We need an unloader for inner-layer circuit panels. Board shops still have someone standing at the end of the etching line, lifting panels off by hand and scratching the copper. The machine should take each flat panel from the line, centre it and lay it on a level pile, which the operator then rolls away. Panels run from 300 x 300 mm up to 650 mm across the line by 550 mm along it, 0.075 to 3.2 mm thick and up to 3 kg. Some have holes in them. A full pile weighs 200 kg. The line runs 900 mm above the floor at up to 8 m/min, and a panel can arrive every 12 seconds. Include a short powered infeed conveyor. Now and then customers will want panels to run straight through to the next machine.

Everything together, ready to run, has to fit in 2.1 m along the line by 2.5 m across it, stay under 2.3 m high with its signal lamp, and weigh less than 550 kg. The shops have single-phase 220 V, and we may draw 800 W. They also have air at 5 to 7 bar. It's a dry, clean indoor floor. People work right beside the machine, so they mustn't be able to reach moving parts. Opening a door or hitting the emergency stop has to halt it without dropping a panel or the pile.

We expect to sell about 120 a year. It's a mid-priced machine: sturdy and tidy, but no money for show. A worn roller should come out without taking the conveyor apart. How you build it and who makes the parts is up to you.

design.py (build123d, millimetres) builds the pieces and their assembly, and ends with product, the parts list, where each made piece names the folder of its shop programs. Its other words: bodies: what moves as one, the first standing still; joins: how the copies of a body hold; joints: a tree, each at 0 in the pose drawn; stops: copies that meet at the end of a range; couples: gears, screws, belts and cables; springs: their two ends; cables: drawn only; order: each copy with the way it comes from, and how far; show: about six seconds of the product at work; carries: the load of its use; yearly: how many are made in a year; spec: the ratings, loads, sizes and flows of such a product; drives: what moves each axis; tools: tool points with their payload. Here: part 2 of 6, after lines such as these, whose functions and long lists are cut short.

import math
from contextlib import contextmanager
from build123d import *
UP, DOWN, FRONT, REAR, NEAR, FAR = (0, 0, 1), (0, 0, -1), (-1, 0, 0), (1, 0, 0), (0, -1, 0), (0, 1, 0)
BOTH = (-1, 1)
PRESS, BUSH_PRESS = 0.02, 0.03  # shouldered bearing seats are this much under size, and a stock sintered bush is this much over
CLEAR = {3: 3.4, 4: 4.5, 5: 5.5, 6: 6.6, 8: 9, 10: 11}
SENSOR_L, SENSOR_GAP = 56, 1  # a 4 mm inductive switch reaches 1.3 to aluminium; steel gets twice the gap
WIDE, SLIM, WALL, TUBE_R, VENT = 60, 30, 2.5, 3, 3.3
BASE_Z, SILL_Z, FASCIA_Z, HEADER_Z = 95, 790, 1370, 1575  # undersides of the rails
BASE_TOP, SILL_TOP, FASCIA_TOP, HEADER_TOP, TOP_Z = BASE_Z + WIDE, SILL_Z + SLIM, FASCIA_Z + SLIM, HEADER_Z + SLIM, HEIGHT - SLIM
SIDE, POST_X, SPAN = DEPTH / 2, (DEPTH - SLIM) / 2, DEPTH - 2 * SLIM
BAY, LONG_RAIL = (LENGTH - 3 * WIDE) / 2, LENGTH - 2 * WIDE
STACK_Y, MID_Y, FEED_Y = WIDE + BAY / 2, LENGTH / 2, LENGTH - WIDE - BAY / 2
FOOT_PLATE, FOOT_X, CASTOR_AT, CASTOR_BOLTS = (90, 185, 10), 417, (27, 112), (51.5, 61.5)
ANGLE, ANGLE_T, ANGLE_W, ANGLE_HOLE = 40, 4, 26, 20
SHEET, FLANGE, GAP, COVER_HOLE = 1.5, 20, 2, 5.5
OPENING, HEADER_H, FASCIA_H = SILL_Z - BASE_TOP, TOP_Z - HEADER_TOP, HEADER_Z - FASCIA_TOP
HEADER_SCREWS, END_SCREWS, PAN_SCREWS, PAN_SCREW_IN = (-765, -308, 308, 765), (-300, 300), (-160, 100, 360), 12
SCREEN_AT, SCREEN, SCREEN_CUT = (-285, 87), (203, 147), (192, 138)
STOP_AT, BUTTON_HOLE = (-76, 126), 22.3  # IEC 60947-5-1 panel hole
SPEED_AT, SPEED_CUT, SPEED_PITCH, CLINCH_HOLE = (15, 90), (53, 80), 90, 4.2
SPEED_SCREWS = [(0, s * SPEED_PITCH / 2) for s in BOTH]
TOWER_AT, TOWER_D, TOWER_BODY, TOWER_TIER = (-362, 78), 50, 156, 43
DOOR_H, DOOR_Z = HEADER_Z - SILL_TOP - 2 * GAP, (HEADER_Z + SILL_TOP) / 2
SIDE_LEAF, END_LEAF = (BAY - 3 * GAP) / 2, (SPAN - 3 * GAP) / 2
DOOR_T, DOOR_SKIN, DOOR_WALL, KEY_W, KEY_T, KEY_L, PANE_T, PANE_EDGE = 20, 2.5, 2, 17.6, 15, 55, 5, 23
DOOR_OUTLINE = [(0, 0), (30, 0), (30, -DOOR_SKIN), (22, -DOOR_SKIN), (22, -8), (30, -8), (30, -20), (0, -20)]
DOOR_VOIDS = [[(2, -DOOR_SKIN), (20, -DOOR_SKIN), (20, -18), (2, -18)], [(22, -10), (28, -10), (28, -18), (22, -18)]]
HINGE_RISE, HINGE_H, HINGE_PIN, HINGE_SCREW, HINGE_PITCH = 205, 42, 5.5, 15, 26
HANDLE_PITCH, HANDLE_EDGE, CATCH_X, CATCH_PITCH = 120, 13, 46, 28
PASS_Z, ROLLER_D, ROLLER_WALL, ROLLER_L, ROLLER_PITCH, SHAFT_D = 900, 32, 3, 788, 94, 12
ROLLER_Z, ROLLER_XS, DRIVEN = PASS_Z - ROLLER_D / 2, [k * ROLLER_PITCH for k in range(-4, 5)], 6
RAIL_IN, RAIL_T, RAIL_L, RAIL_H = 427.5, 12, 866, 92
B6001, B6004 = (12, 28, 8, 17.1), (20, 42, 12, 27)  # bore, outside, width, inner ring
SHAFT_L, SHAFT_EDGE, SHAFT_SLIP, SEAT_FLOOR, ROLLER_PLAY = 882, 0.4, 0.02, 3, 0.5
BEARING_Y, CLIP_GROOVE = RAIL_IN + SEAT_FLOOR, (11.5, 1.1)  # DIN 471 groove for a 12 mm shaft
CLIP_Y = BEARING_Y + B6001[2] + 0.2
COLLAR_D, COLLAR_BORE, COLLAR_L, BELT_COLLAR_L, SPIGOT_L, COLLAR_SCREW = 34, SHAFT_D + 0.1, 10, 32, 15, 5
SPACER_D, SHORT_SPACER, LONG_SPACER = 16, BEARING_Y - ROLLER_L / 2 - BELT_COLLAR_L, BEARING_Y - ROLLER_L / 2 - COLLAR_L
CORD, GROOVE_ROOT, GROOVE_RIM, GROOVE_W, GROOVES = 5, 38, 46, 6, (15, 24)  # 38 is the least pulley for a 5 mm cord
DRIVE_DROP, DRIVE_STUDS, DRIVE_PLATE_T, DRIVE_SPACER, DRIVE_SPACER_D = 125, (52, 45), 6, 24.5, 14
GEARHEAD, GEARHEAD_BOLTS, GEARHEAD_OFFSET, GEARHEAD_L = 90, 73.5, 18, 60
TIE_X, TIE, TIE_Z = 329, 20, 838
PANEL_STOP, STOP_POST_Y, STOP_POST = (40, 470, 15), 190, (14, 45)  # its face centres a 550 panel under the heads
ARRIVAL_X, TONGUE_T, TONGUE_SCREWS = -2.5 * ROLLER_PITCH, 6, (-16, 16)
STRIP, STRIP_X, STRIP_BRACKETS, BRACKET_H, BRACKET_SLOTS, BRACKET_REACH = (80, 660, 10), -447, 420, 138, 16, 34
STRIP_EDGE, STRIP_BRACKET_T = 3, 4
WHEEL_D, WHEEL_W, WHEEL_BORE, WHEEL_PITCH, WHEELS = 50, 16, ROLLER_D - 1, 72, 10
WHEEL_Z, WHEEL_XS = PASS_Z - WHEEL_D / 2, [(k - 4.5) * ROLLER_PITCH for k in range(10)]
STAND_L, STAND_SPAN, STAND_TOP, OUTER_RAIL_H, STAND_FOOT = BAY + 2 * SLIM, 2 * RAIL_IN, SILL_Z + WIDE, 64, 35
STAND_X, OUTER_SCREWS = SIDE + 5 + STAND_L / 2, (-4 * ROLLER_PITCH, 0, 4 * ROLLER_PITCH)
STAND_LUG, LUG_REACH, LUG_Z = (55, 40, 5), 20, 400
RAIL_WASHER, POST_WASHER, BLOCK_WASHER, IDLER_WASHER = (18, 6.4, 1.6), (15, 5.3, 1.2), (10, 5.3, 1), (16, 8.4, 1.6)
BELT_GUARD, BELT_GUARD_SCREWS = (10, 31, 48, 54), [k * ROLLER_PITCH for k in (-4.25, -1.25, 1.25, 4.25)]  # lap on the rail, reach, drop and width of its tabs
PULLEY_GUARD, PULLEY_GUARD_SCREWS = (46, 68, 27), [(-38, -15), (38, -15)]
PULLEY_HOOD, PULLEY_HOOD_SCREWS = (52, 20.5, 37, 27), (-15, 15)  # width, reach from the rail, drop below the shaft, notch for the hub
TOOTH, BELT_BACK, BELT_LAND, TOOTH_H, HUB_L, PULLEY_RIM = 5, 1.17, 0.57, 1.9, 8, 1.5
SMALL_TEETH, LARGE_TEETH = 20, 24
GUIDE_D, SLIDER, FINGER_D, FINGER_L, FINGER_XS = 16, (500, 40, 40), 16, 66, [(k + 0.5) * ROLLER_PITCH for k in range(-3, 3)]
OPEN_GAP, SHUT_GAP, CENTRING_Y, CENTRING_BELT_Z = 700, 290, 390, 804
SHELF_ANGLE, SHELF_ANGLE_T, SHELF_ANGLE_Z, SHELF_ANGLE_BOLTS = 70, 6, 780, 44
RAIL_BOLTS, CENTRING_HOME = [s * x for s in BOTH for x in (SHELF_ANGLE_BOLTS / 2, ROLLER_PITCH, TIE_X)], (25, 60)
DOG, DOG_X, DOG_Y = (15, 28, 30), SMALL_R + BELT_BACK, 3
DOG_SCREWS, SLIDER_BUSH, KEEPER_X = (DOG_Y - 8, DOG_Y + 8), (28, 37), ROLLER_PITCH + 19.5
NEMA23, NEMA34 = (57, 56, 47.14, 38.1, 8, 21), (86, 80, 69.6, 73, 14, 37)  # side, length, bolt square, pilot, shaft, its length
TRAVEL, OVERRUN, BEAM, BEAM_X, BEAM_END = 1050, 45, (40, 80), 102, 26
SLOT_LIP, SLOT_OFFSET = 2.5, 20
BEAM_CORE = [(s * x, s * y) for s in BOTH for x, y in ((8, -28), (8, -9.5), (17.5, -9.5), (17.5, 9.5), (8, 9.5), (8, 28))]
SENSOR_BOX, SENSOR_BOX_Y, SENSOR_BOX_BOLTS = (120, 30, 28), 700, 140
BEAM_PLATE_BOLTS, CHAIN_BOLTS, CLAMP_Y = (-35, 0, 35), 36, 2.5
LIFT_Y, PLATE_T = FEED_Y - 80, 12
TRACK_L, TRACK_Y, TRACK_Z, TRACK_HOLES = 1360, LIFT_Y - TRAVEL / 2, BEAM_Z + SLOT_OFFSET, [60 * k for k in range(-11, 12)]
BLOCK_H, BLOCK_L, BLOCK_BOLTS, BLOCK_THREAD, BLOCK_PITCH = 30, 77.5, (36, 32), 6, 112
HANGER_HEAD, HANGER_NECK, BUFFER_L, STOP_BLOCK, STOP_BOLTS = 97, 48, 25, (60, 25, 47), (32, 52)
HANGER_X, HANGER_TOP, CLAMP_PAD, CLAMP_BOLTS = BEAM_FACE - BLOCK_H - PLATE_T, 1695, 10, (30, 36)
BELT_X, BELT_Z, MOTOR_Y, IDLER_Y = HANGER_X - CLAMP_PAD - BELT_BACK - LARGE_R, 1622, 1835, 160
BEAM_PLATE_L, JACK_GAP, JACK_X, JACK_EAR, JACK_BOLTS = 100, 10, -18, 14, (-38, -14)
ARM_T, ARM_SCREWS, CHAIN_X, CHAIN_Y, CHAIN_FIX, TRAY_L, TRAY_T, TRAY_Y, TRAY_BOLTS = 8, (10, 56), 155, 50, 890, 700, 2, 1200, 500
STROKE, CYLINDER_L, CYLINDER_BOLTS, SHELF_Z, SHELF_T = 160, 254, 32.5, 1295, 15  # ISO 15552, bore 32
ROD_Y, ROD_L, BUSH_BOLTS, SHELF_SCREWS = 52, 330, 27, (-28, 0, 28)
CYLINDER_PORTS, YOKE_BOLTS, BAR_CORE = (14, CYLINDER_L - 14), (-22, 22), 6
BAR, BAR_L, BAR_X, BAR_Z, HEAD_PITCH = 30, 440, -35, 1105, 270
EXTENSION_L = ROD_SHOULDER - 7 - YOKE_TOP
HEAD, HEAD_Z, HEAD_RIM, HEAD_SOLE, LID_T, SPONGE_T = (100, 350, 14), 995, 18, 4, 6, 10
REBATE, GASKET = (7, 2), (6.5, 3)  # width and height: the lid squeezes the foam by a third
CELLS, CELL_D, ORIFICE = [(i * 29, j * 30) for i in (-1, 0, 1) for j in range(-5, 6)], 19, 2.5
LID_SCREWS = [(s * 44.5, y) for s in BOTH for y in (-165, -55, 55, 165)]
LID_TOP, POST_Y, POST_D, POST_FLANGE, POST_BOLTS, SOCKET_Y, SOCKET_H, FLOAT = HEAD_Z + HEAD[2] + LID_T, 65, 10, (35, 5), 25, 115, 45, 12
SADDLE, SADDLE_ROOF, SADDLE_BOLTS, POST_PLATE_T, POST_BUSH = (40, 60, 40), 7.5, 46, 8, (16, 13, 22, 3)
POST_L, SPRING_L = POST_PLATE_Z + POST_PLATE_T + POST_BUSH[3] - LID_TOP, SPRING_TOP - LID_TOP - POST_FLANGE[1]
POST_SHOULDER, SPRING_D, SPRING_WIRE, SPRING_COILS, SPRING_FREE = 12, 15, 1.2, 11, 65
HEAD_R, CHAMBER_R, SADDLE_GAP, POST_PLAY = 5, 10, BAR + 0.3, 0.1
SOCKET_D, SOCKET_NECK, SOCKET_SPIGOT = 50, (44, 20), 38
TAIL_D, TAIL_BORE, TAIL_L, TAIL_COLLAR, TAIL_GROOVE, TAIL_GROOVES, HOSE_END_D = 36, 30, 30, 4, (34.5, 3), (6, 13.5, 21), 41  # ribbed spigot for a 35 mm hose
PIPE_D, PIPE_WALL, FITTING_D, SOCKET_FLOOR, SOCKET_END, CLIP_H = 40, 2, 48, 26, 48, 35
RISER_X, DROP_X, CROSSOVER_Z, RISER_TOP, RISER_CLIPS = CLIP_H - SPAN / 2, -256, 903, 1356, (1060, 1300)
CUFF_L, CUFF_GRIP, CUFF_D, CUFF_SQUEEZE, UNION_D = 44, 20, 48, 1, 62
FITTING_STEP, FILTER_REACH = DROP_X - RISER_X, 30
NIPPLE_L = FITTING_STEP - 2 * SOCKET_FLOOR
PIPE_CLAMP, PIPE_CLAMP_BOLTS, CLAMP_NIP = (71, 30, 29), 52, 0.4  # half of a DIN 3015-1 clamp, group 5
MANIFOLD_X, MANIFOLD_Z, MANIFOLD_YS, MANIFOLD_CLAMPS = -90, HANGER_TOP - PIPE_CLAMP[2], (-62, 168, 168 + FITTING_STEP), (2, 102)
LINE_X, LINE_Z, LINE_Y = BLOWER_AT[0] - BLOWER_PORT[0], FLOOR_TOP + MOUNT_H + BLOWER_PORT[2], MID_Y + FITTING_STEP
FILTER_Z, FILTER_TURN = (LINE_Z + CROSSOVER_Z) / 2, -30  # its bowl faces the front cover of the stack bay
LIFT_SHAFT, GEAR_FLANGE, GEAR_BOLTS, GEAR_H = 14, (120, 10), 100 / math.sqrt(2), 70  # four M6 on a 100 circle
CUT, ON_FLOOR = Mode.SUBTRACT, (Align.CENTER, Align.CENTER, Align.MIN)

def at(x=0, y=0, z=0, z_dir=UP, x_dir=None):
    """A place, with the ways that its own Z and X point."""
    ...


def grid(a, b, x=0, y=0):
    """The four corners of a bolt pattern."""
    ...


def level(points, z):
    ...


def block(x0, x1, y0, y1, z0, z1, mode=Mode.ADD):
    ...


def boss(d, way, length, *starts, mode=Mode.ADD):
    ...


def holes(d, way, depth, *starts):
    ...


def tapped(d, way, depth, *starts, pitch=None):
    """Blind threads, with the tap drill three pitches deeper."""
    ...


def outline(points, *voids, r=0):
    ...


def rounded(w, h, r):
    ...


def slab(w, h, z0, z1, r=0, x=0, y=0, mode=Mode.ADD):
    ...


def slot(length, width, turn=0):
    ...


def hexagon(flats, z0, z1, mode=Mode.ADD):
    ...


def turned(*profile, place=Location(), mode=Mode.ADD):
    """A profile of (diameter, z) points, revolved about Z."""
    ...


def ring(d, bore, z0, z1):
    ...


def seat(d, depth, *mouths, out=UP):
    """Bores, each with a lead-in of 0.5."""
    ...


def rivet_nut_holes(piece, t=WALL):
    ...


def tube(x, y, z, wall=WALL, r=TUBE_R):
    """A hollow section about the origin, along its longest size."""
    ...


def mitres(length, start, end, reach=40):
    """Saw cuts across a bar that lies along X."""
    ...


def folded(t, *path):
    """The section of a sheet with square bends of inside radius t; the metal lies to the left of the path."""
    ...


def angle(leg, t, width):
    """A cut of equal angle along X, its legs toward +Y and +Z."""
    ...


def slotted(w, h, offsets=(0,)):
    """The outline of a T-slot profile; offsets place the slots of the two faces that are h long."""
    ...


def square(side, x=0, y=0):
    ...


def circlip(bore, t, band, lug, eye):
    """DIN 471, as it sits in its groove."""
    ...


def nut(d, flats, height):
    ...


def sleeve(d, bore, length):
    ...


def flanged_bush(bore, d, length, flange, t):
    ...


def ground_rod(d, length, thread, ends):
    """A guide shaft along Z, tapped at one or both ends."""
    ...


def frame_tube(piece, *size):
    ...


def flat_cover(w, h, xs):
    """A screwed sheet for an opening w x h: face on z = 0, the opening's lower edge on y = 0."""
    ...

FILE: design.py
def make_screen_clamp():
    with BuildPart() as clamp:
        slab(*SCREEN, -SHEET - 6, -SHEET, 4)
        slab(SCREEN_CUT[0] - 1, SCREEN_CUT[1] - 1, -10, 0, 2, mode=CUT)
    return clamp.part


def button_stem():
    boss(22, DOWN, 16)
    slab(15, 15, -52, -16, 1)


def make_push_button():
    with BuildPart() as button:
        button_stem()
        turned((0, 0), (29, 0), (29, 9), (27, 12), (23, 12), (23, 8), (0, 8))
    return button.part


def make_button_cap():
    with BuildPart() as cap:
        turned((0, 8), (22.8, 8), (22.8, 12), (20, 13), (0, 13))
    return cap.part


def make_legend_holder():
    with BuildPart() as holder:
        slab(31, 48, 0, 2, 4, y=8)
        slab(25, 12, 1.4, 2, y=23, mode=CUT)
        holes(BUTTON_HOLE, UP, 2)
    return holder.part


def make_button_nut():
    return nut(22, 27, 6)


def make_emergency_stop():
    with BuildPart() as stop:
        button_stem()
        turned((0, 0), (29, 0), (29, 12), (22, 14), (22, 18), (40, 19), (40, 28), (34, 32), (0, 34))
    return stop.part


def make_stop_guard():
    with BuildPart() as guard:
        turned((BUTTON_HOLE, 0), (58, 0), (62, 34), (57, 34), (53, 2), (BUTTON_HOLE, 2))
        extrude(Plane.YZ * outline([(-12, 12), (12, 12), (26, 44), (-26, 44)], r=5), 40, both=True, mode=CUT)
    return guard.part


def make_speed_controller():
    with BuildPart() as unit:
        slab(60, 100, 0, 3, 2)
        slab(SPEED_CUT[0] - 1, SPEED_CUT[1] - 1, -95, 0, 2)
        turned((0, 3), (22, 3), (22, 6), (17, 7), (15, 18), (0, 18), place=Pos(0, 10))
        slab(14, 21, 3, 5, 1, y=-22)
        extrude(Plane.YZ * outline([(-30, 5), (-14, 5), (-14, 9), (-22, 6.5), (-30, 6)]), 5, both=True)
        holes(3.8, UP, 3, *SPEED_SCREWS)
    return unit.part


def make_controller_nut():
    with BuildPart() as part:
        turned((3, -0.9), (CLINCH_HOLE, -0.9), (CLINCH_HOLE, 0), (6.3, 0), (6.3, 1.5), (3, 1.5))
    return part.part


def make_tower_light():
    with BuildPart() as tower:
        turned((0, -12), (20, -12), (20, 0), (44, 0), (44, 5), (30, 9), (26, 34), (20, 36), (20, 98), (TOWER_D - 4, 101), (TOWER_D, 104), (TOWER_D, TOWER_BODY), (0, TOWER_BODY))
        turned((0, -15), (28, -15), (36, -10), (36, 10), (28, 15), (0, 15), place=at(0, 0, 50, REAR))  # the foot's hinge
        holes(12, REAR, 3, (-15, 0, 50))
    return tower.part


def make_tower_lens():
    ribs = [(d, 2 + 6.5 * k + z) for k in range(6) for d, z in ((TOWER_D, 0), (TOWER_D, 4.5), (TOWER_D - 1, 5.5))]
    with BuildPart() as lens:
        turned((44, 0), (TOWER_D - 1, 0), *ribs, (TOWER_D - 1, TOWER_TIER - 2), (44, TOWER_TIER - 2))
    return lens.part


def make_tower_disc():
    with BuildPart() as disc:
        boss(TOWER_D, UP, 2)
    return disc.part


def make_panel_nut():
    return nut(20, 26, 6)


# Glazed doors
def door_profile(length):
    """Along X, outer edge on y = 0, outer face on z = 0."""
    extrude(Plane.YZ * outline(DOOR_OUTLINE, *DOOR_VOIDS), length / 2, both=True)
    mitres(length, 45, -45)


def make_hinge_stile():
    with BuildPart() as stile:
        door_profile(DOOR_H)
        rivet_nut_holes("Hinge stile", DOOR_SKIN)
    return stile.part


def make_handle_stile():
    with BuildPart() as stile:
        door_profile(DOOR_H)
        for d, depth in ((CLEAR[5], DOOR_T), (10.5, DOOR_WALL)):
            holes(d, UP, depth, *[(s * HANDLE_PITCH / 2, HANDLE_EDGE, -DOOR_T) for s in BOTH])
    return stile.part


def make_side_door_rail():
    with BuildPart() as rail:
        door_profile(SIDE_LEAF)
    return rail.part


def make_end_door_rail():
    with BuildPart() as rail:
        door_profile(END_LEAF)
    return rail.part


def make_corner_key():
    with BuildPart() as key:
        extrude(outline([(0, 0), (KEY_L - 3, 0), (KEY_L, 1), (KEY_L, KEY_W - 1), (KEY_L - 3, KEY_W), (KEY_W, KEY_W), (KEY_W, KEY_L - 3), (KEY_W - 1, KEY_L), (1, KEY_L), (0, KEY_L - 3)]), KEY_T)
    return key.part


def pane(leaf):
    with BuildPart() as sheet:
        slab(leaf - 2 * PANE_EDGE, DOOR_H - 2 * PANE_EDGE, 0, PANE_T, 2)
    return sheet.part


def make_side_pane():
    return pane(SIDE_LEAF)


def make_end_pane():
    return pane(END_LEAF)


def hinge_leaf(side, knuckles):
    with BuildPart() as leaf:
        slab(19.5, HINGE_H, 0, 5, 2, side * 15.25)
        for y0, y1 in knuckles:
            boss(10, FAR, y1 - y0, (0, y0, HINGE_PIN))
            block(0, side * 8, y0, y1, 1, 5)
        boss(5 if side < 0 else 5.1, FAR, HINGE_H, (0, -HINGE_H / 2, HINGE_PIN), mode=Mode.ADD if side < 0 else CUT)
        for s in BOTH:
            turned((0, 0), (CLEAR[5], 0), (CLEAR[5], 2.15), (11.2, 5), (0, 5), place=Pos(side * (HINGE_SCREW + GAP / 2), s * HINGE_PITCH / 2), mode=CUT)
    return leaf.part


def make_hinge_frame_leaf():
    return hinge_leaf(-1, [(-HINGE_H / 2, -9), (9, HINGE_H / 2)])


def make_hinge_door_leaf():
    return hinge_leaf(1, [(-8.9, 8.9)])


def make_door_handle():
    half = [(42, 31), (51, 21), (51, 0), (70, 0), (70, 22), (52, 42)]
    with BuildPart() as handle:
        extrude(Plane.YZ * outline(half + [(-y, z) for y, z in half[::-1]], r=2), 10, both=True)
        holes(5, UP, 12, *[(0, s * HANDLE_PITCH / 2) for s in BOTH])
    return handle.part


def make_door_catch():
    with BuildPart() as catch:
        block(-22, 22, -8, 20, -3, 0)
        block(-22, 22, 18, 36, -6, SLIM - DOOR_T - 1)
        holes(CLEAR[4], DOWN, 3, *[(s * CATCH_PITCH / 2, 0) for s in BOTH])
    return catch.part


def make_door_strike():
    with BuildPart() as strike:
        slab(36, 16, -1, 0, 2)
    return strike.part


# Toothed belts, pulleys, motors and sensors
def toothed_rim(teeth, belt):
    """HTD 5M teeth between two flanges, centred on z = 0."""
    tip, half = teeth * TOOTH / math.tau - BELT_LAND, belt / 2 + 1
    boss(2 * tip, UP, 2 * half, (0, 0, -half))
    gap = outline([(0.3, -1.75), (0.3, 1.75), (-2.16, 1), (-2.16, -1)])
    extrude([(p * gap).face() for p in PolarLocations(tip, teeth)], half, both=True, mode=CUT)
    boss(2 * tip + 5, UP, PULLEY_RIM, (0, 0, half), (0, 0, -half - PULLEY_RIM))


def hub_end(belt):
    return belt / 2 + 1 + PULLEY_RIM + HUB_L


def pulley(teeth, belt, bore, key=0):
    with BuildPart() as part:
        toothed_rim(teeth, belt)
        boss(max(24, bore + 14), UP, HUB_L, (0, 0, -hub_end(belt)))
        holes(bore + 0.02, UP, 60, (0, 0, -hub_end(belt)))
        for way in (REAR, NEAR):
            holes(5, way, 20, (0, 0, HUB_L / 2 - hub_end(belt)))
        if key:
            block(-key / 2, key / 2, 0, bore / 2 + 2.3, -30, 30, CUT)
    return part.part


def idler(teeth, belt):
    with BuildPart() as part:
        toothed_rim(teeth, belt)
        holes(12.55, UP, 60, (0, 0, -30))
    return part.part


def idler_axle(belt, foot):
    half = belt / 2 + 1 + PULLEY_RIM + 0.1
    with BuildPart() as part:
        turned((8.2, -foot), (16, -foot), (16, -half), (12.5, -half), (12.5, half), (16, half), (16, half + 1.9), (8.2, half + 1.9))
    return part.part


def toothed_belt(teeth, width, centres):
    """Round two equal pulleys, at the origin and along +X."""
    r, half_loop = teeth * TOOTH / math.tau, centres + teeth * TOOTH / 2

    def along(s, depth):
        back, s = divmod(s % (2 * half_loop), half_loop)
        turn = max(s - centres, 0) / r
        x, y = min(s, centres) + (r - depth) * math.sin(turn), (r - depth) * math.cos(turn)
        return (centres - x, -y) if back else (x, y)

    flanks = [(-1.5, BELT_LAND), (-0.9, BELT_LAND + TOOTH_H), (0.9, BELT_LAND + TOOTH_H), (1.5, BELT_LAND)]
    inside = Wire.make_polygon([along(k * TOOTH + u, depth) for k in range(round(2 * half_loop / TOOTH)) for u, depth in flanks])
    back = (Pos(centres / 2, 0) * slot(centres + 2 * (r + BELT_BACK), 2 * (r + BELT_BACK))).wire()
    with BuildPart() as belt:
        extrude(Pos(0, 0, -width / 2) * Face(back, [inside]), width, dir=UP, clean=False)
    return belt.part


def make_roller_pulley():
    return pulley(SMALL_TEETH, 9, SHAFT_D)


def make_centring_pulley():
    return pulley(SMALL_TEETH, 9, NEMA23[4])


def make_traverse_pulley():
    return pulley(LARGE_TEETH, 25, NEMA34[4], 5)


def make_centring_idler():
    return idler(SMALL_TEETH, 9)


def make_centring_idler_axle():
    return idler_axle(9, CENTRING_BELT_Z - SHELF_ANGLE_Z - SHELF_ANGLE_T)


def make_traverse_idler():
    return idler(LARGE_TEETH, 25)


def make_traverse_idler_axle():
    return idler_axle(25, BELT_Z - HEADER_TOP)


def make_roller_drive_belt():
    return toothed_belt(SMALL_TEETH, 9, DRIVE_DROP)


def make_centring_belt():
    return toothed_belt(SMALL_TEETH, 9, 2 * CENTRING_Y)


def make_traverse_belt():
    return toothed_belt(LARGE_TEETH, 25, MOTOR_Y - IDLER_Y)


def make_round_belt():
    with BuildPart() as belt:
        with BuildSketch(Plane.YZ):
            with Locations(((GROOVE_ROOT + CORD) / 2, 0)):
                Circle(CORD / 2)
        sweep(path=slot(ROLLER_PITCH + GROOVE_ROOT + CORD, GROOVE_ROOT + CORD).wire())
    return belt.part


def stepper(size, flange, hole):
    """Flange face on z = 0, body below."""
    side, length, bolts, pilot, shaft, _ = size
    slab(side, side, -length, 0, 5)
    for x, y in grid(side, side):
        slab(side - bolts + 2 * hole + 2, side - bolts + 2 * hole + 2, -length, -flange, 4, x, y, CUT)
    boss(pilot, UP, 1.6)
    holes(hole, DOWN, flange, *grid(bolts, bolts))
    holes(shaft + 0.05, DOWN, 41.7, (0, 0, 1.6))


def motor_shaft(d, length, key=0, flat=0):
    with BuildPart() as shaft:
        turned((0, -40), (d, -40), (d, length - 0.5), (d - 1, length), (0, length))
        if key:
            block(-key / 2, key / 2, 0, d / 2 + 2, length - 26, length - 2)
        if flat:
            block(d / 2 - flat, d, -d, d, 5, length, CUT)
    return shaft.part


def make_traverse_motor():
    with BuildPart() as motor:
        stepper(NEMA34, 9, 6.5)
        slab(56, 80, -NEMA34[1] - 28, -NEMA34[1], 6)
    return motor.part


def make_traverse_motor_shaft():
    return motor_shaft(*NEMA34[4:], key=5)


def make_centring_motor():
    with BuildPart() as motor:
        stepper(NEMA23, 5, 5.1)
    return motor.part


def make_centring_motor_shaft():
    return motor_shaft(*NEMA23[4:], flat=0.5)


def gear_motor(side, bolts, offset, shaft, length):
    """Output at the origin, offset toward +Y; gearhead, finned motor and terminal box below."""
    with BuildPart() as motor:
        slab(side, side, -GEARHEAD_L, 0, 6, y=-offset)
        fins = [(d, -GEARHEAD_L - 10 * k - z) for k in range(1, 7) for d, z in ((side - 2, 0), (side - 8, 1), (side - 8, 4), (side - 2, 5))]
        turned((0, -GEARHEAD_L), (side - 2, -GEARHEAD_L), *fins, (side - 2, 6 - length), (side - 14, -length), (0, -length), place=Pos(0, -offset))
        block(-side / 2 - 25, 0, -offset - 24, 24 - offset, -GEARHEAD_L - 70, -GEARHEAD_L - 12)
        boss(36, UP, 4)
        holes(CLEAR[6], DOWN, GEARHEAD_L, *grid(bolts, bolts, 0, -offset))
        holes(shaft + 0.05, DOWN, 44.1, (0, 0, 4))
    return motor.part


def make_conveyor_motor():
    return gear_motor(GEARHEAD, GEARHEAD_BOLTS, GEARHEAD_OFFSET, SHAFT_D, 175)


def make_conveyor_motor_shaft():
    return motor_shaft(SHAFT_D, 30, flat=1)


def make_lift_motor():
    """Flange face on z = 0; gear case below it, and the motor lying toward +Y."""
    d, t = GEAR_FLANGE
    with BuildPart() as motor:
        boss(d, DOWN, t)
        slab(100, 80, -GEAR_H, -t, 8, x=10)
        extrude(at(30, 40, -(GEAR_H + t) / 2, FAR) * rounded(60, 60, 6), 150)
        turned((0, 0), (50, 0), (50, -8), (25.1, -8), (25.1, -29.9), (50.2, -29.9), (50.2, -50.1), (25.1, -50.1), (25.1, -GEAR_H), (0, -GEAR_H), mode=CUT)
        holes(6, DOWN, t, *grid(GEAR_BOLTS, GEAR_BOLTS))
    return motor.part


def make_lift_motor_shaft():
    bore = LIFT_SHAFT + 0.02
    with BuildPart() as shaft:
        turned((bore, -12), (25, -12), (25, -30), (50, -30), (50, -50), (25, -50), (25, -GEAR_H), (bore, -GEAR_H))
        block(-2.5, 2.5, 0, LIFT_SHAFT / 2 + 2.3, -GEAR_H, 0, CUT)
    return shaft.part


def make_sensor():
    with BuildPart() as sensor:
        turned((0, -SENSOR_L), (7, -SENSOR_L), (10, -50), (12, -50), (12, -0.5), (11, 0), (0, 0))
    return sensor.part


def make_sensor_bracket():
    with BuildPart() as bracket:
        angle(ANGLE, ANGLE_T, ANGLE_W)
        holes(CLEAR[6], UP, ANGLE_T, (0, ANGLE_HOLE, 0))
        holes(12, FAR, ANGLE_T, (0, 0, ANGLE_HOLE))
    return bracket.part


def make_sensor_nut():
    return nut(12, 18, 6)


def make_rubber_buffer():
    with BuildPart() as buffer:
        turned((0, -18), (6, -18), (6, 0), (20, 0), (20, BUFFER_L - 2), (17, BUFFER_L), (0, BUFFER_L))
    return buffer.part


def make_blower_nut():
    with BuildPart() as part:
        add(nut(6, 10, 5.2))
        turned((6, 5.2), (9.4, 5.2), (8, 7), (6, 7))
    return part.part


# Rollers and conveyor
def make_roller_bearing_outer():
    return sleeve(B6001[1], B6001[3] + 0.1, B6001[2])


def make_roller_bearing_inner():
    return sleeve(B6001[3], B6001[0], B6001[2])


def make_roller_shaft():
    with BuildPart() as shaft:
        Cylinder((SHAFT_D - SHAFT_SLIP) / 2, SHAFT_L)
        chamfer(shaft.edges().filter_by(GeomType.CIRCLE), SHAFT_EDGE)
        root, width = CLIP_GROOVE
        for way in (UP, DOWN):
            turned((root, CLIP_Y), (SHAFT_D, CLIP_Y), (SHAFT_D, CLIP_Y + width), (root, CLIP_Y + width), place=at(z_dir=way), mode=CUT)
    return shaft.part


def make_roller_circlip():
    return circlip(CLIP_GROOVE[0], 1, 1.8, 3.3, 1.7)


def make_short_spacer():
    return sleeve(SPACER_D, COLLAR_BORE, SHORT_SPACER)


def make_long_spacer():
    return sleeve(SPACER_D, COLLAR_BORE, LONG_SPACER)


def make_roller_sleeve():
    return sleeve(ROLLER_D, ROLLER_D - 2 * ROLLER_WALL, ROLLER_L)


def collar(length, grooves=()):
    spigot, bore = ROLLER_D - 2 * ROLLER_WALL - 0.1, COLLAR_BORE
    with BuildPart() as part:
        turned((bore, -SPIGOT_L), (spigot - 2, -SPIGOT_L), (spigot, 1 - SPIGOT_L), (spigot, 0), (COLLAR_D, 0), (COLLAR_D, length), (bore, length))
        if grooves:
            ring(GROOVE_RIM, bore, COLLAR_L, length)
        for z in grooves:
            revolve(Plane.XZ * Pos(GROOVE_ROOT / 2 + GROOVE_W, z) * slot(2 * GROOVE_W, GROOVE_W), Axis.Z, mode=CUT)
        holes(5, FRONT, COLLAR_D / 2, (COLLAR_D / 2, 0, COLLAR_SCREW))
    return part.part


def make_roller_collar():
    return collar(COLLAR_L - ROLLER_PLAY)


def make_belt_collar():
    return collar(BELT_COLLAR_L, GROOVES)


def bearing_seats(xs, y, t, tight=PRESS):
    """Open on the rail's outer face; the shaft's two circlips keep the bearings on their shoulders."""
    seat(B6001[1] - tight, t - SEAT_FLOOR, *[(x, y, t) for x in xs])
    holes(24, UP, t, *[(x, y) for x in xs])


def conveyor_rail():
    """Inner face on z = 0, lower edge on y = 0."""
    slab(RAIL_L, RAIL_H, 0, RAIL_T, 2, y=RAIL_H / 2)
    bearing_seats(ROLLER_XS, ROLLER_Z - SILL_TOP, RAIL_T)
    bolts = [(x, TIE_Z - SILL_TOP, RAIL_T) for x in RAIL_BOLTS]
    holes(CLEAR[6], DOWN, RAIL_T, *bolts)
    holes(11, DOWN, 6, *bolts)
    holes(6, UP, RAIL_T, *[(s * POST_X, ANGLE_HOLE) for s in BOTH])


def make_near_rail():
    with BuildPart() as rail:
        conveyor_rail()
        tapped(4, NEAR, 10, *[(x, RAIL_H, BELT_GUARD[0] / 2) for x in BELT_GUARD_SCREWS])
    return rail.part


def make_far_rail():
    with BuildPart() as rail:
        conveyor_rail()
        holes(6, UP, RAIL_T, *[(s * DRIVE_STUDS[0] / 2 - ROLLER_XS[DRIVEN], ROLLER_Z - DRIVE_STUDS[1] - SILL_TOP) for s in BOTH])
        tapped(4, NEAR, 10, *[(x - ROLLER_XS[DRIVEN], RAIL_H, BELT_GUARD[0] / 2) for x in PULLEY_HOOD_SCREWS])
    return rail.part


def make_tie_bar():
    with BuildPart() as bar:
        Box(TIE + 10, 2 * RAIL_IN, TIE)
        for s in BOTH:
            tapped(6, (0, -s, 0), 16, (0, s * RAIL_IN, 0))
        holes(12, DOWN, TIE, (0, 0, TIE / 2))
        holes(CLEAR[6], DOWN, TIE, *[(0, s * STOP_POST_Y, TIE / 2) for s in BOTH])
        tapped(5, DOWN, 14, *[(0, y, TIE / 2) for y in TONGUE_SCREWS])
    return bar.part


def make_panel_stop():
    with BuildPart() as stop:
        slab(*PANEL_STOP[:2], 0, PANEL_STOP[2])
        holes(6, UP, PANEL_STOP[2], *[(0, s * STOP_POST_Y) for s in BOTH])
    return stop.part


def make_stop_post():
    return sleeve(STOP_POST[0], CLEAR[6], STOP_POST[1])


def make_sensor_tongue():
    reach = ARRIVAL_X + TIE_X
    with BuildPart() as tongue:
        extrude(outline([(-12, -26), (12, -26), (reach + 14, -13), (reach + 14, 13), (12, 26), (-12, 26)], r=5), TONGUE_T)
        holes(CLEAR[5], UP, TONGUE_T, *[(0, y) for y in TONGUE_SCREWS])
        holes(12, UP, TONGUE_T, (reach, 0))
    return tongue.part


def make_drive_plate():
    rise = DRIVE_DROP - DRIVE_STUDS[1]
    with BuildPart() as plate:
        slab(100, 164, 0, DRIVE_PLATE_T, 6, y=rise - 66)
        holes(37, UP, DRIVE_PLATE_T)
        holes(4, UP, DRIVE_PLATE_T, *PULLEY_GUARD_SCREWS)
        holes(6, UP, DRIVE_PLATE_T, *grid(GEARHEAD_BOLTS, GEARHEAD_BOLTS, 0, -GEARHEAD_OFFSET))
        for s in BOTH:  # slots to tighten the belt
            extrude(Pos(s * DRIVE_STUDS[0] / 2, rise) * slot(14, CLEAR[6], 90), DRIVE_PLATE_T, mode=CUT)
    return plate.part


def make_pulley_guard():
    w, h, depth = PULLEY_GUARD
    with BuildPart() as guard:
        extrude(Plane.XZ * folded(SHEET, (-50, 0), (-w / 2, 0), (-w / 2, depth), (w / 2, depth), (w / 2, 0), (50, 0)), h / 2, both=True)
        holes(COVER_HOLE, UP, SHEET, *PULLEY_GUARD_SCREWS)
        holes(CLEAR[8], UP, SHEET, *[(s * GEARHEAD_BOLTS / 2, GEARHEAD_BOLTS / 2 - GEARHEAD_OFFSET) for s in BOTH])
    return guard.part


def pulley_hood(shaft):
    """Lies on the far rail, whose inner face is on y = 0, and boxes in the roller's pulley, whose shaft is so far below."""
    w, reach, drop, notch = PULLEY_HOOD
    lap, low = BELT_GUARD[0], -shaft - drop
    with BuildPart() as hood:
        extrude(Plane.YZ * folded(SHEET, (-reach, low), (-reach, 0), (lap, 0)), w / 2 - SHEET, both=True)
        extrude(Pos(0, 0, low) * folded(SHEET, (w / 2, -0.5), (w / 2, -reach), (-w / 2, -reach), (-w / 2, -0.5)), -low - SHEET, dir=UP)
        extrude(Plane.XZ * Pos(0, low) * slot(2 * drop + notch, notch, 90), 2 * reach, mode=CUT)
        holes(CLEAR[4], UP, SHEET, *[(x, lap / 2) for x in PULLEY_HOOD_SCREWS])
    return hood.part


def make_pulley_hood():
    return pulley_hood(SILL_TOP + RAIL_H - ROLLER_Z)


def make_outer_pulley_hood():
    return pulley_hood(STAND_TOP + OUTER_RAIL_H - WHEEL_Z)


def belt_guard(length, xs, bolts=()):
    """Lies on a rail, whose inner face is on y = 0, and reaches down between the rollers in front of the round belts."""
    lap, reach, drop, tab = BELT_GUARD
    w = lap + reach - SHEET
    with BuildPart() as guard:
        slab(length, w, 0, SHEET, 3, y=w / 2 - lap)
        for x in xs[1:]:
            extrude(Plane.YZ.offset(x - ROLLER_PITCH / 2) * folded(SHEET, (0, 0), (reach, 0), (reach, -drop)), tab / 2, both=True)
        holes(COVER_HOLE, UP, SHEET, *[(x, -lap / 2) for x in BELT_GUARD_SCREWS])
        for x in bolts:
            slab(24, lap + 2, 0, SHEET, 3, x, -lap, CUT)
    return guard.part


def make_belt_guard():
    return belt_guard(RAIL_L, ROLLER_XS)


def make_outer_belt_guard():
    return belt_guard(STAND_L, WHEEL_XS, OUTER_SCREWS)


def make_drive_spacer():
    return sleeve(DRIVE_SPACER_D, CLEAR[6], DRIVE_SPACER)


def make_bridge_strip():
    w, length, t = STRIP
    with BuildPart() as strip:
        extrude(outline([(w / 2, -length / 2), (w / 2, length / 2), (-12, length / 2), (-w / 2, length / 2 - 70), (-w / 2, 70 - length / 2), (-12, -length / 2)], r=6), t)
        chamfer(strip.edges().group_by(Axis.Z)[-1], STRIP_EDGE)
        holes(4, UP, t, *[(-SIDE - BRACKET_REACH + 8 - STRIP_X, s * STRIP_BRACKETS / 2 + k * BRACKET_SLOTS / 2) for s in BOTH for k in BOTH])
    return strip.part


def make_strip_bracket():
    with BuildPart() as bracket:
        extrude(Plane.YZ * folded(STRIP_BRACKET_T, (-BRACKET_H, 0), (0, 0), (0, BRACKET_REACH)), 20, both=True)
        for s in BOTH:
            extrude(Pos(s * BRACKET_SLOTS / 2, -85) * slot(90, CLEAR[4], 90), STRIP_BRACKET_T, mode=CUT)
        holes(CLEAR[5], NEAR, STRIP_BRACKET_T, *[(s * BRACKET_SLOTS / 2, 0, BRACKET_REACH - 8) for s in BOTH])
    return bracket.part

# Centring unit
def make_centring_shaft():
    return ground_rod(GUIDE_D, 2 * RAIL_IN, 6, 2)


def make_slider_bush():
    return sleeve(SLIDER_BUSH[0], GUIDE_D + 0.04, SLIDER_BUSH[1])


def make_clapper_bar():
    with BuildPart() as bar:
        Box(*SLIDER)
        for s in BOTH:  # each bush lies between a shoulder and a keeper washer
            seat(SLIDER_BUSH[0] + 0.01, SLIDER_BUSH[1], (s * ROLLER_PITCH, 0, SLIDER[2] / 2))
            holes(24, DOWN, SLIDER[2], (s * ROLLER_PITCH, 0, SLIDER[2] / 2))
            tapped(5, DOWN, 11, (s * KEEPER_X, 0, SLIDER[2] / 2))
        for d, depth in ((CLEAR[6], SLIDER[1]), (11, 6.5)):
            holes(d, FAR, depth, *[(x, -SLIDER[1] / 2, 0) for x in FINGER_XS])
        holes(CLEAR[5], NEAR, SLIDER[1], *[(DOG_X + DOG[0] / 2, SLIDER[1] / 2, z) for z in DOG_SCREWS])
    return bar.part


def make_clapper_pin():
    with BuildPart() as pin:
        turned((0, 0), (FINGER_D, 0), (FINGER_D, FINGER_L - 2), (FINGER_D - 4, FINGER_L), (0, FINGER_L))
        tapped(6, UP, 18, (0, 0, 0))
    return pin.part


def make_belt_dog():
    """Hangs under a clapper bar; the belt's back lies on x = 0, its middle on z = 0."""
    top = TIE_Z - SLIDER[1] / 2 - CENTRING_BELT_Z
    with BuildPart() as dog:
        block(0, DOG[0], -DOG[1] / 2, DOG[1] / 2, top - DOG[2], top)
        holes(5, DOWN, DOG[2], *[(DOG[0] / 2, y - DOG_Y, top) for y in DOG_SCREWS])
        holes(CLEAR[4], REAR, DOG[0], *[(0, 0, s * 9) for s in BOTH])
    return dog.part


def belt_clamp(length, width, teeth, screws, hole):
    """Its ribs lie between the belt's teeth, whose tips are on z = 0."""
    with BuildPart() as plate:
        slab(length, width, 0, 6)
        for k in range(teeth + 1):
            slab(1.8, width, -1.5, 0, x=(k - teeth / 2) * TOOTH)
        holes(hole, DOWN, 8, *level(screws, 6))
    return plate.part


def make_centring_belt_clamp():
    return belt_clamp(DOG[1], 27, 5, [(0, s * 9) for s in BOTH], 4)


def shelf_angle():
    angle(SHELF_ANGLE, SHELF_ANGLE_T, SHELF_ANGLE)
    holes(6, FAR, SHELF_ANGLE_T, *[(s * SHELF_ANGLE_BOLTS / 2, 0, TIE_Z - SHELF_ANGLE_Z) for s in BOTH])


def make_centring_motor_angle():
    with BuildPart() as part:
        shelf_angle()
        holes(NEMA23[3] + 0.2, UP, SHELF_ANGLE_T, (0, RAIL_IN - CENTRING_Y))
        holes(4, UP, SHELF_ANGLE_T, *grid(NEMA23[2], NEMA23[2], 0, RAIL_IN - CENTRING_Y))
    return part.part


def make_centring_idler_angle():
    with BuildPart() as part:
        shelf_angle()
        holes(11, UP, SHELF_ANGLE_T, (0, RAIL_IN - CENTRING_Y))  # room to tighten the belt
        holes(12, UP, SHELF_ANGLE_T, CENTRING_HOME)
    return part.part


def make_idler_nut():
    return nut(8, 13, 6.8)


def make_idler_washer():
    return sleeve(*IDLER_WASHER)


# Outer conveyor
def make_yellow_wheel():
    crown = (WHEEL_D - WHEEL_W) / 2
    with BuildPart() as wheel:
        with BuildSketch(Plane.XZ):
            with BuildLine():
                Polyline((crown, WHEEL_W / 2), (WHEEL_BORE / 2, WHEEL_W / 2), (WHEEL_BORE / 2, -WHEEL_W / 2), (crown, -WHEEL_W / 2))
                ThreePointArc((crown, -WHEEL_W / 2), (WHEEL_D / 2, 0), (crown, WHEEL_W / 2))
            make_face()
        revolve(axis=Axis.Z)
    return wheel.part


def make_outer_rail():
    """Inner face on z = 0, lower edge on y = 0."""
    with BuildPart() as rail:
        block(-STAND_L / 2, STAND_L / 2, 0, OUTER_RAIL_H, 0, SLIM)
        bearing_seats(WHEEL_XS, WHEEL_Z - STAND_TOP, SLIM, 4 * PRESS)
        holes(7.5, NEAR, OUTER_RAIL_H, *[(x, OUTER_RAIL_H, SLIM / 2) for x in OUTER_SCREWS])
        tapped(4, NEAR, 10, *[(x, OUTER_RAIL_H, BELT_GUARD[0] / 2) for x in BELT_GUARD_SCREWS + [u - WHEEL_XS[DRIVEN] for u in PULLEY_HOOD_SCREWS]])
    return rail.part


def make_rail_washer():
    return sleeve(*RAIL_WASHER)


def make_stand_post():
    with BuildPart() as part:
        tube(SLIM, SLIM, STAND_TOP - BASE_Z)
    return part.part


def make_stand_top_rail():
    return frame_tube("Stand top rail", BAY, SLIM, WIDE)


def make_stand_cross_rail():
    with BuildPart() as rail:
        tube(STAND_SPAN, SLIM, WIDE)
        holes(VENT, UP, WALL, (0, 0, -WIDE / 2))
    return rail.part


def make_stand_foot_plate():
    with BuildPart() as plate:
        slab(SLIM + 2 * STAND_FOOT, SLIM + 2 * STAND_FOOT, -FOOT_PLATE[2], 0, TUBE_R)
        holes(16, DOWN, FOOT_PLATE[2])
    return plate.part


def make_stand_lug():
    """Ties the stand to a post of the cabinet; the slot leaves room to level it."""
    length, h, t = STAND_LUG
    with BuildPart() as lug:
        slab(length, h, 0, t, TUBE_R, length / 2 - LUG_REACH)
        extrude(slot(20, 7.5, 90), t, mode=CUT)
    return lug.part


def make_stand_end_cover():
    with BuildPart() as cover:
        flat_cover(STAND_SPAN, OPENING, END_SCREWS)
    return cover.part


# Traverse
def beam_voids():
    return [BEAM_CORE, *[square(7, x, y) for x, y in grid(28, 68)]]


def make_beam():
    with BuildPart() as beam:
        extrude(outline(slotted(*BEAM, (-SLOT_OFFSET, SLOT_OFFSET)), *beam_voids()), MID_Y - BEAM_END, both=True)
    return beam.part


def make_slot_nut():
    half = [(3.9, -1), (3.9, -SLOT_LIP), (7.5, -SLOT_LIP), (7.5, -5.3), (4.8, -8)]
    with BuildPart() as part:
        extrude(Plane.YZ * outline(half + [(-u, z) for u, z in half[::-1]]), 9, both=True)
        holes(6, DOWN, 8)
    return part.part


def make_nut_strip():
    with BuildPart() as strip:
        block(-TRACK_L / 2, TRACK_L / 2, -5.5, 5.5, -SLOT_LIP - 5, -SLOT_LIP)
        holes(5, DOWN, 8, *[(x, 0) for x in TRACK_HOLES])
    return strip.part


def track_section(play=0):
    half = [(10, 0), (10, 6), (7.3, 8.5), (7.3, 11), (10, 13.5), (10, 16), (8.5, 17.5 + play)]
    return Plane.YZ * outline([(y + play, z) for y, z in half] + [(-y - play, z) for y, z in half[::-1]])


def profile_rail(length, xs):
    with BuildPart() as rail:
        extrude(track_section(), length / 2, both=True)
        holes(6, UP, 18, *[(x, 0) for x in xs])
        holes(9.5, UP, 9, *[(x, 0, 9) for x in xs])
    return rail.part


def make_profile_rail():
    return profile_rail(TRACK_L, TRACK_HOLES)


def make_rail_block():
    with BuildPart() as carriage:
        slab(50.5, 44, 4.6, BLOCK_H)
        slab(BLOCK_L, 43, 5, BLOCK_H - 1)
        extrude(track_section(0.03), BLOCK_L, both=True, mode=CUT)
        holes(5, DOWN, BLOCK_THREAD, *level(grid(*BLOCK_BOLTS), BLOCK_H))
    return carriage.part


def make_block_washer():
    return sleeve(*BLOCK_WASHER)


def make_stop_block():
    """Stands on the beam and holds a buffer in line with the hanger plate's edge."""
    length, w, h = STOP_BLOCK
    with BuildPart() as stop:
        slab(length, w, 0, h, x=length / 2)
        holes(CLEAR[6], UP, h, *[(x, 0) for x in STOP_BOLTS])
        tapped(6, REAR, 20, (0, 0, BLOCK_H + PLATE_T / 2))
    return stop.part


def make_motor_plate():
    reach = BEAM_X - BELT_X
    with BuildPart() as plate:
        slab(reach + 70, BEAM_PLATE_L, -PLATE_T, 0, 6, reach / 2 - 15)
        seat(NEMA34[3] + 0.1, PLATE_T, (0, 0, 0))
        holes(6, DOWN, PLATE_T, *grid(NEMA34[2], NEMA34[2]))
        holes(CLEAR[6], DOWN, PLATE_T, *[(reach, y) for y in BEAM_PLATE_BOLTS])
    return plate.part


def make_jack_block():
    """Under the beam; its screw pushes the motor plate along until each strand of the belt pulls 100 N."""
    with BuildPart() as jack:
        extrude(outline([(10, 0), (JACK_X - 10, 0), (JACK_X - 10, -JACK_EAR), (-10, -JACK_EAR), (-10, -50), (10, -50)], r=2), PLATE_T, dir=DOWN)
        holes(CLEAR[6], DOWN, PLATE_T, *[(0, y) for y in JACK_BOLTS])
        holes(6, NEAR, JACK_EAR, (JACK_X, 0, -PLATE_T / 2))
    return jack.part


def make_idler_plate():
    reach = BEAM_X - BELT_X
    with BuildPart() as plate:
        extrude(outline([(-22, -22), (reach - 20, -50), (reach + 20, -50), (reach + 20, 50), (reach - 20, 50), (-22, 22)], r=6), -PLATE_T)
        holes(8, DOWN, PLATE_T)
        holes(CLEAR[6], DOWN, PLATE_T, *[(reach, y) for y in BEAM_PLATE_BOLTS])
    return plate.part


def make_hanger_plate():
    """Its foot on y = 0, the face toward the belt on z = 0."""
    h, foot, top = HANGER_TOP - SHELF_Z, HANGER_NECK, HANGER_HEAD
    with BuildPart() as plate:
        extrude(outline([(-foot, 0), (foot, 0), (foot, h - 98), (top, h - 62), (top, h), (-top, h), (-top, h - 62), (-foot, h - 98)], r=4), PLATE_T)
        holes(CLEAR[5], UP, PLATE_T, *[p for s in BOTH for p in grid(*BLOCK_BOLTS, s * BLOCK_PITCH / 2, TRACK_Z - SHELF_Z)])
        holes(5, UP, PLATE_T, *grid(*CLAMP_BOLTS, CLAMP_Y, BELT_Z - SHELF_Z))
        holes(CLEAR[6], UP, PLATE_T, *[(x, SHELF_T / 2) for x in SHELF_SCREWS])
        tapped(5, NEAR, 14, *[(x, h, PLATE_T / 2) for x in ARM_SCREWS])
    return plate.part


def make_clamp_pad():
    with BuildPart() as pad:
        slab(50, 45, 0, CLAMP_PAD)
        holes(CLEAR[5], UP, CLAMP_PAD, *grid(*CLAMP_BOLTS))
    return pad.part


def make_traverse_belt_clamp():
    return belt_clamp(50, 45, 9, grid(*CLAMP_BOLTS), CLEAR[5])


def make_service_arm():
    x0, x1 = MANIFOLD_X - 38, CHAIN_X + 26
    with BuildPart() as arm:
        slab(x1 - x0, 136, 0, ARM_T, 6, (x0 + x1) / 2, CHAIN_Y)
        slab(80, 56, 0, ARM_T, 10, -20, CHAIN_Y, CUT)
        holes(CLEAR[5], UP, ARM_T, *[(HANGER_X + PLATE_T / 2, y) for y in ARM_SCREWS])
        holes(6, UP, ARM_T, *[(MANIFOLD_X + s * PIPE_CLAMP_BOLTS / 2, y) for s in BOTH for y in MANIFOLD_CLAMPS])
        holes(4, UP, ARM_T, *[(CHAIN_X + s * CHAIN_BOLTS / 2, CHAIN_Y) for s in BOTH])
    return arm.part


def make_chain_tray():
    reach = CHAIN_X - BEAM_X - BEAM[0] / 2
    with BuildPart() as tray:
        extrude(Plane.XZ * folded(TRAY_T, (0, 30), (0, 0), (2 * reach, 0), (2 * reach, 14)), TRAY_L / 2, both=True)
        holes(CLEAR[6], REAR, TRAY_T, *[(0, s * TRAY_BOLTS / 2, SLOT_OFFSET) for s in BOTH])
        rivet_nut_holes("Chain tray", TRAY_T)
    return tray.part


def make_chain_end():
    with BuildPart() as end:
        slab(CHAIN_BOLTS + 12, 30, 0, 4, 3)
        slab(26, 30, 4, 20)
        holes(CLEAR[4], UP, 4, *[(s * CHAIN_BOLTS / 2, 0) for s in BOTH])
    return end.part


def make_sensor_box():
    length, w, h = SENSOR_BOX
    with BuildPart() as box:
        slab(SENSOR_BOX_BOLTS + 16, w, 0, 4, 4)
        slab(length, w, 4, h - 4, 3)
        boss(12, UP, 4, *[(18 * k - 45, 0, h - 4) for k in range(6)])
        holes(CLEAR[6], UP, 4, *[(s * SENSOR_BOX_BOLTS / 2, 0) for s in BOTH])
    return box.part


# Head lift
def make_cylinder_shelf():
    with BuildPart() as shelf:
        slab(HANGER_X + 32, 2 * ROD_Y + 48, 0, SHELF_T, 5, HANGER_X / 2 - 16)
        seat(30.1, SHELF_T, (0, 0, SHELF_T))
        seat(28.1, SHELF_T, *[(0, s * ROD_Y, SHELF_T) for s in BOTH])
        holes(CLEAR[6], UP, SHELF_T, *grid(CYLINDER_BOLTS, CYLINDER_BOLTS))
        holes(4, UP, SHELF_T, *[p for s in BOTH for p in grid(BUSH_BOLTS, BUSH_BOLTS, 0, s * ROD_Y)])
        tapped(6, FRONT, 15, *[(HANGER_X, y, SHELF_T / 2) for y in SHELF_SCREWS])
    return shelf.part


def make_air_cylinder():
    with BuildPart() as body:
        slab(45, 45, 0, CYLINDER_L, 7)
        for y in (-8, 8):  # switch slots
            block(-23, -18.5, y - 2.5, y + 2.5, 0, CYLINDER_L, CUT)
        for z in (0, CYLINDER_L - 28):
            slab(47, 47, z, z + 28, 4)
        for z in (36, CYLINDER_L - 60):  # reed switches
            block(-25, -18.5, 5.5, 10.5, z, z + 24)
        boss(30, DOWN, 18)
        holes(12.05, UP, CYLINDER_L - 10, (0, 0, -18))
        holes(6, UP, 16, *grid(CYLINDER_BOLTS, CYLINDER_BOLTS))
        holes(9.73, REAR, 8, *[(-23.5, 0, z) for z in CYLINDER_PORTS])  # G1/8
        holes(32, DOWN, STROKE + 38, (0, 0, CYLINDER_L - 28))
    return body.part


def make_piston_rod():
    top = CYLINDER_L - 28
    with BuildPart() as rod:
        turned((0, -48), (9, -48), (10, -47.5), (10, -26), (12, -26), (12, top - 38), (31.9, top - 38), (31.9, top), (0, top))
    return rod.part


def make_flow_control():
    with BuildPart() as elbow:
        turned((0, -6), (9.73, -6), (9.73, 0), (14, 0), (14, 20), (5, 20), (5, 24), (9, 24), (9, 29), (0, 29))
        hexagon(14, 0, 4)
        boss(11, REAR, 20, (0, 0, 13))
    return elbow.part


def make_rod_nut():
    return nut(10, 16, 5)


def make_rod_extension():
    with BuildPart() as rod:
        turned((0, 0), (19, 0), (20, 0.5), (20, EXTENSION_L - 0.5), (19, EXTENSION_L), (0, EXTENSION_L))
        tapped(8, UP, 20, (0, 0, 0))
        tapped(10, DOWN, 20, (0, 0, EXTENSION_L), pitch=1.25)
    return rod.part


def make_guide_bush():
    with BuildPart() as bush:
        slab(37, 37, -6, 0, 4)
        boss(28, UP, 64)
        holes(GUIDE_D + 0.04, UP, 70, (0, 0, -6))
        holes(CLEAR[4], DOWN, 6, *grid(BUSH_BOLTS, BUSH_BOLTS))
    return bush.part


def make_guide_rod():
    return ground_rod(GUIDE_D, ROD_L, 8, 1)


def make_yoke_plate():
    reach = FEED_Y - LIFT_Y
    with BuildPart() as yoke:
        slab(70, reach + ROD_Y + 33, 0, PLATE_T, 6, y=(reach - ROD_Y - 3) / 2)
        holes(CLEAR[8], UP, PLATE_T, *[(0, k * ROD_Y) for k in (-1, 0, 1)])
        holes(CLEAR[6], UP, PLATE_T, *[(x, reach) for x in YOKE_BOLTS])
    return yoke.part


# Suction heads
def make_crossbar():
    with BuildPart() as bar:
        extrude(outline(slotted(BAR, BAR), square(BAR_CORE)), BAR_L / 2, both=True)
    return bar.part


def make_crossbar_cap():
    with BuildPart() as cap:
        slab(BAR, BAR, 0, 4, 2)
        slab(BAR_CORE + 4 * PRESS, BAR_CORE + 4 * PRESS, -8, 0)
    return cap.part


def make_saddle():
    with BuildPart() as saddle:
        slab(*SADDLE[:2], 0, SADDLE[2])
        slab(SADDLE[0], SADDLE_GAP, 0, SADDLE[2] - SADDLE_ROOF, mode=CUT)
        holes(CLEAR[6], UP, SADDLE[2])
        tapped(5, UP, 14, *[(0, s * SADDLE_BOLTS / 2) for s in BOTH])
    return saddle.part


def make_star_knob():
    with BuildPart() as knob:
        turned((0, -16), (6, -16), (6, 0), (12, 0), (12, 10), (32, 11), (32, 19), (28, 21), (0, 21))
        holes(10, UP, 21, *[tuple(p.position) for p in PolarLocations(18, 7)])
    return knob.part


def make_post_plate():
    with BuildPart() as plate:
        slab(SADDLE[0], 2 * POST_Y + 36, 0, POST_PLATE_T, 6)
        seat(POST_BUSH[0], POST_PLATE_T, *[(0, s * POST_Y, POST_PLATE_T) for s in BOTH])  # H7, in which the bush closes to 10 H7
        holes(CLEAR[5], UP, POST_PLATE_T, *[(0, s * SADDLE_BOLTS / 2) for s in BOTH])
    return plate.part


def make_post_bush():
    return flanged_bush(POST_D, POST_BUSH[0] + BUSH_PRESS, *POST_BUSH[1:])


def make_head_post():
    (d, t), stem = POST_FLANGE, POST_D - POST_PLAY
    with BuildPart() as part:
        turned((0, 0), (d, 0), (d, t), (POST_SHOULDER, t), (POST_SHOULDER, t + SPRING_L - FLOAT), (stem, t + SPRING_L - FLOAT), (stem, POST_L - 0.5), (stem - 1, POST_L), (0, POST_L))
        tapped(5, DOWN, 12, (0, 0, POST_L))
        holes(CLEAR[4], UP, t, *[(s * POST_BOLTS / 2, 0) for s in BOTH])
    return part.part


def make_post_washer():
    return sleeve(*POST_WASHER)


def make_head_spring():
    return sleeve(SPRING_D, SPRING_D - 2 * SPRING_WIRE, SPRING_L)


def make_suction_body():
    w, length, t = HEAD
    with BuildPart() as body:
        slab(w, length, 0, t, HEAD_R)
        slab(w - 2 * HEAD_RIM, length - 2 * HEAD_RIM, HEAD_SOLE, t, CHAMBER_R, mode=CUT)
        slab(w - 2 * (HEAD_RIM - REBATE[0]), length - 2 * (HEAD_RIM - REBATE[0]), t - REBATE[1], t, CHAMBER_R, mode=CUT)
        holes(ORIFICE, UP, HEAD_SOLE, *CELLS)
        holes(4, UP, t, *LID_SCREWS)
    return body.part


def make_lid_gasket():
    w, length = (size - 2 * HEAD_RIM for size in HEAD[:2])
    with BuildPart() as gasket:
        slab(w + 2 * GASKET[0], length + 2 * GASKET[0], 0, GASKET[1], CHAMBER_R)
        slab(w, length, 0, GASKET[1], CHAMBER_R, mode=CUT)
    return gasket.part


def make_suction_lid():
    with BuildPart() as lid:
        slab(*HEAD[:2], -LID_T, 0, HEAD_R)
        holes(SOCKET_SPIGOT + 0.2, DOWN, LID_T, (0, SOCKET_Y))
        holes(CLEAR[4], DOWN, LID_T, *LID_SCREWS)
        holes(4, DOWN, LID_T, *grid(POST_BOLTS, 2 * POST_Y))
    return lid.part


def make_suction_sponge():
    with BuildPart() as sponge:
        slab(*HEAD[:2], -SPONGE_T, 0, HEAD_R)
        holes(CELL_D, DOWN, SPONGE_T, *CELLS)
    return sponge.part


def ribbed_tail(z):
    """The outside of a hose spigot that stands on z, as (diameter, z) points."""
    root, width = TAIL_GROOVE
    ribs = [(d, z + u + v) for u in TAIL_GROOVES for d, v in ((TAIL_D, 0), (root, 0), (root, width), (TAIL_D, width))]
    return [(TAIL_D, z), *ribs, (TAIL_D, z + TAIL_L - 3), (TAIL_D - 2, z + TAIL_L), (TAIL_BORE, z + TAIL_L)]


def make_hose_socket():
    neck, neck_h = SOCKET_NECK
    with BuildPart() as socket:
        turned((TAIL_BORE, -LID_T), (SOCKET_SPIGOT - 1, -LID_T), (SOCKET_SPIGOT, 0.5 - LID_T), (SOCKET_SPIGOT, 0), (neck, 0), (neck, neck_h), (SOCKET_D, neck_h + 2),
               (SOCKET_D, SOCKET_H - 1), (SOCKET_D - 2, SOCKET_H), *ribbed_tail(SOCKET_H))
    return socket.part


# Vacuum line
def pipe(length):
    return sleeve(PIPE_D, PIPE_D - 2 * PIPE_WALL, length)


def make_pipe_nipple():
    return pipe(NIPPLE_L)


def make_riser_pipe():
    return pipe(RISER_TOP - CROSSOVER_Z - SOCKET_FLOOR)


def make_drop_pipe():
    return pipe(FILTER_Z - LINE_Z - 2 * SOCKET_FLOOR - FILTER_REACH)


def make_floor_pipe():
    return pipe(LINE_X - DROP_X - 2 * SOCKET_FLOOR)


def make_manifold_pipe():
    return pipe(MANIFOLD_YS[1] - MANIFOLD_YS[0] - 2 * SOCKET_FLOOR)


def sockets(*ways, extra=0):
    """Solvent sockets for 40 mm pipe."""
    for way in ways:
        turned((PIPE_D + 0.1, SOCKET_FLOOR + extra), (FITTING_D, SOCKET_FLOOR + extra), (FITTING_D, SOCKET_END + extra), (PIPE_D + 1.5, SOCKET_END + extra), (PIPE_D + 0.1, SOCKET_END + extra - 1), place=at(z_dir=way))


def passages(*ways, extra=0, unions=False):
    """With unions, the sockets are loose ends, and the unit lifts out of the line once their nuts are undone."""
    for way in ways:
        boss(FITTING_D, way, SOCKET_FLOOR + extra)
        if unions:
            turned((FITTING_D - 2, 0), (UNION_D, 0), (UNION_D, 16), (FITTING_D - 2, 16), place=at(z_dir=way) * Pos(0, 0, SOCKET_FLOOR + extra + 2))
    sockets(*ways, extra=extra)
    for way in ways:
        holes(PIPE_D - 2 * PIPE_WALL, way, SOCKET_FLOOR + extra)


def make_pipe_elbow():
    with BuildPart() as elbow:
        with BuildSketch(Plane.XY.offset(SOCKET_FLOOR)):
            Circle(FITTING_D / 2 - 1)
            Circle(PIPE_D / 2 - PIPE_WALL, mode=CUT)
        revolve(axis=Axis((SOCKET_FLOOR, 0, SOCKET_FLOOR), NEAR), revolution_arc=90)
        sockets(UP, REAR)
    return elbow.part


def make_pipe_tee():
    with BuildPart() as tee:
        boss(FITTING_D - 2, DOWN, SOCKET_FLOOR)
        passages(NEAR, FAR)
        sockets(DOWN)
        holes(PIPE_D - 3 * PIPE_WALL, DOWN, SOCKET_FLOOR)
    return tee.part


def make_hose_cuff():
    return sleeve(CUFF_D, PIPE_D - CUFF_SQUEEZE, CUFF_L)


def worm_clip(d):
    with BuildPart() as clip:
        ring(d + 1.6, d, -4.5, 4.5)
        block(d / 2 + 0.2, d / 2 + 10, -8, 8, -6, 6)
        boss(7, FAR, 14, (d / 2 + 6, 0, 0))
    return clip.part


def make_hose_clip():
    return worm_clip(CUFF_D)


def make_hose_end():
    return sleeve(HOSE_END_D, TAIL_D - CUFF_SQUEEZE, TAIL_L)


def make_hose_end_clip():
    return worm_clip(HOSE_END_D)


def make_hose_tail():
    """Its plain end is cemented into a fitting, whose mouth is on z = 0."""
    with BuildPart() as tail:
        turned((TAIL_BORE, SOCKET_FLOOR - SOCKET_END), (PIPE_D, SOCKET_FLOOR - SOCKET_END), (PIPE_D, 0), (FITTING_D, 0), (FITTING_D, TAIL_COLLAR), *ribbed_tail(TAIL_COLLAR))
    return tail.part


def make_riser_tail():
    """Its socket is cemented over a pipe, whose end is on z = 0."""
    with BuildPart() as tail:
        turned((TAIL_BORE, 0), (PIPE_D + 0.1, 0), (PIPE_D + 0.1, SOCKET_FLOOR - SOCKET_END), (FITTING_D, SOCKET_FLOOR - SOCKET_END), (FITTING_D, TAIL_COLLAR), *ribbed_tail(TAIL_COLLAR))
    return tail.part
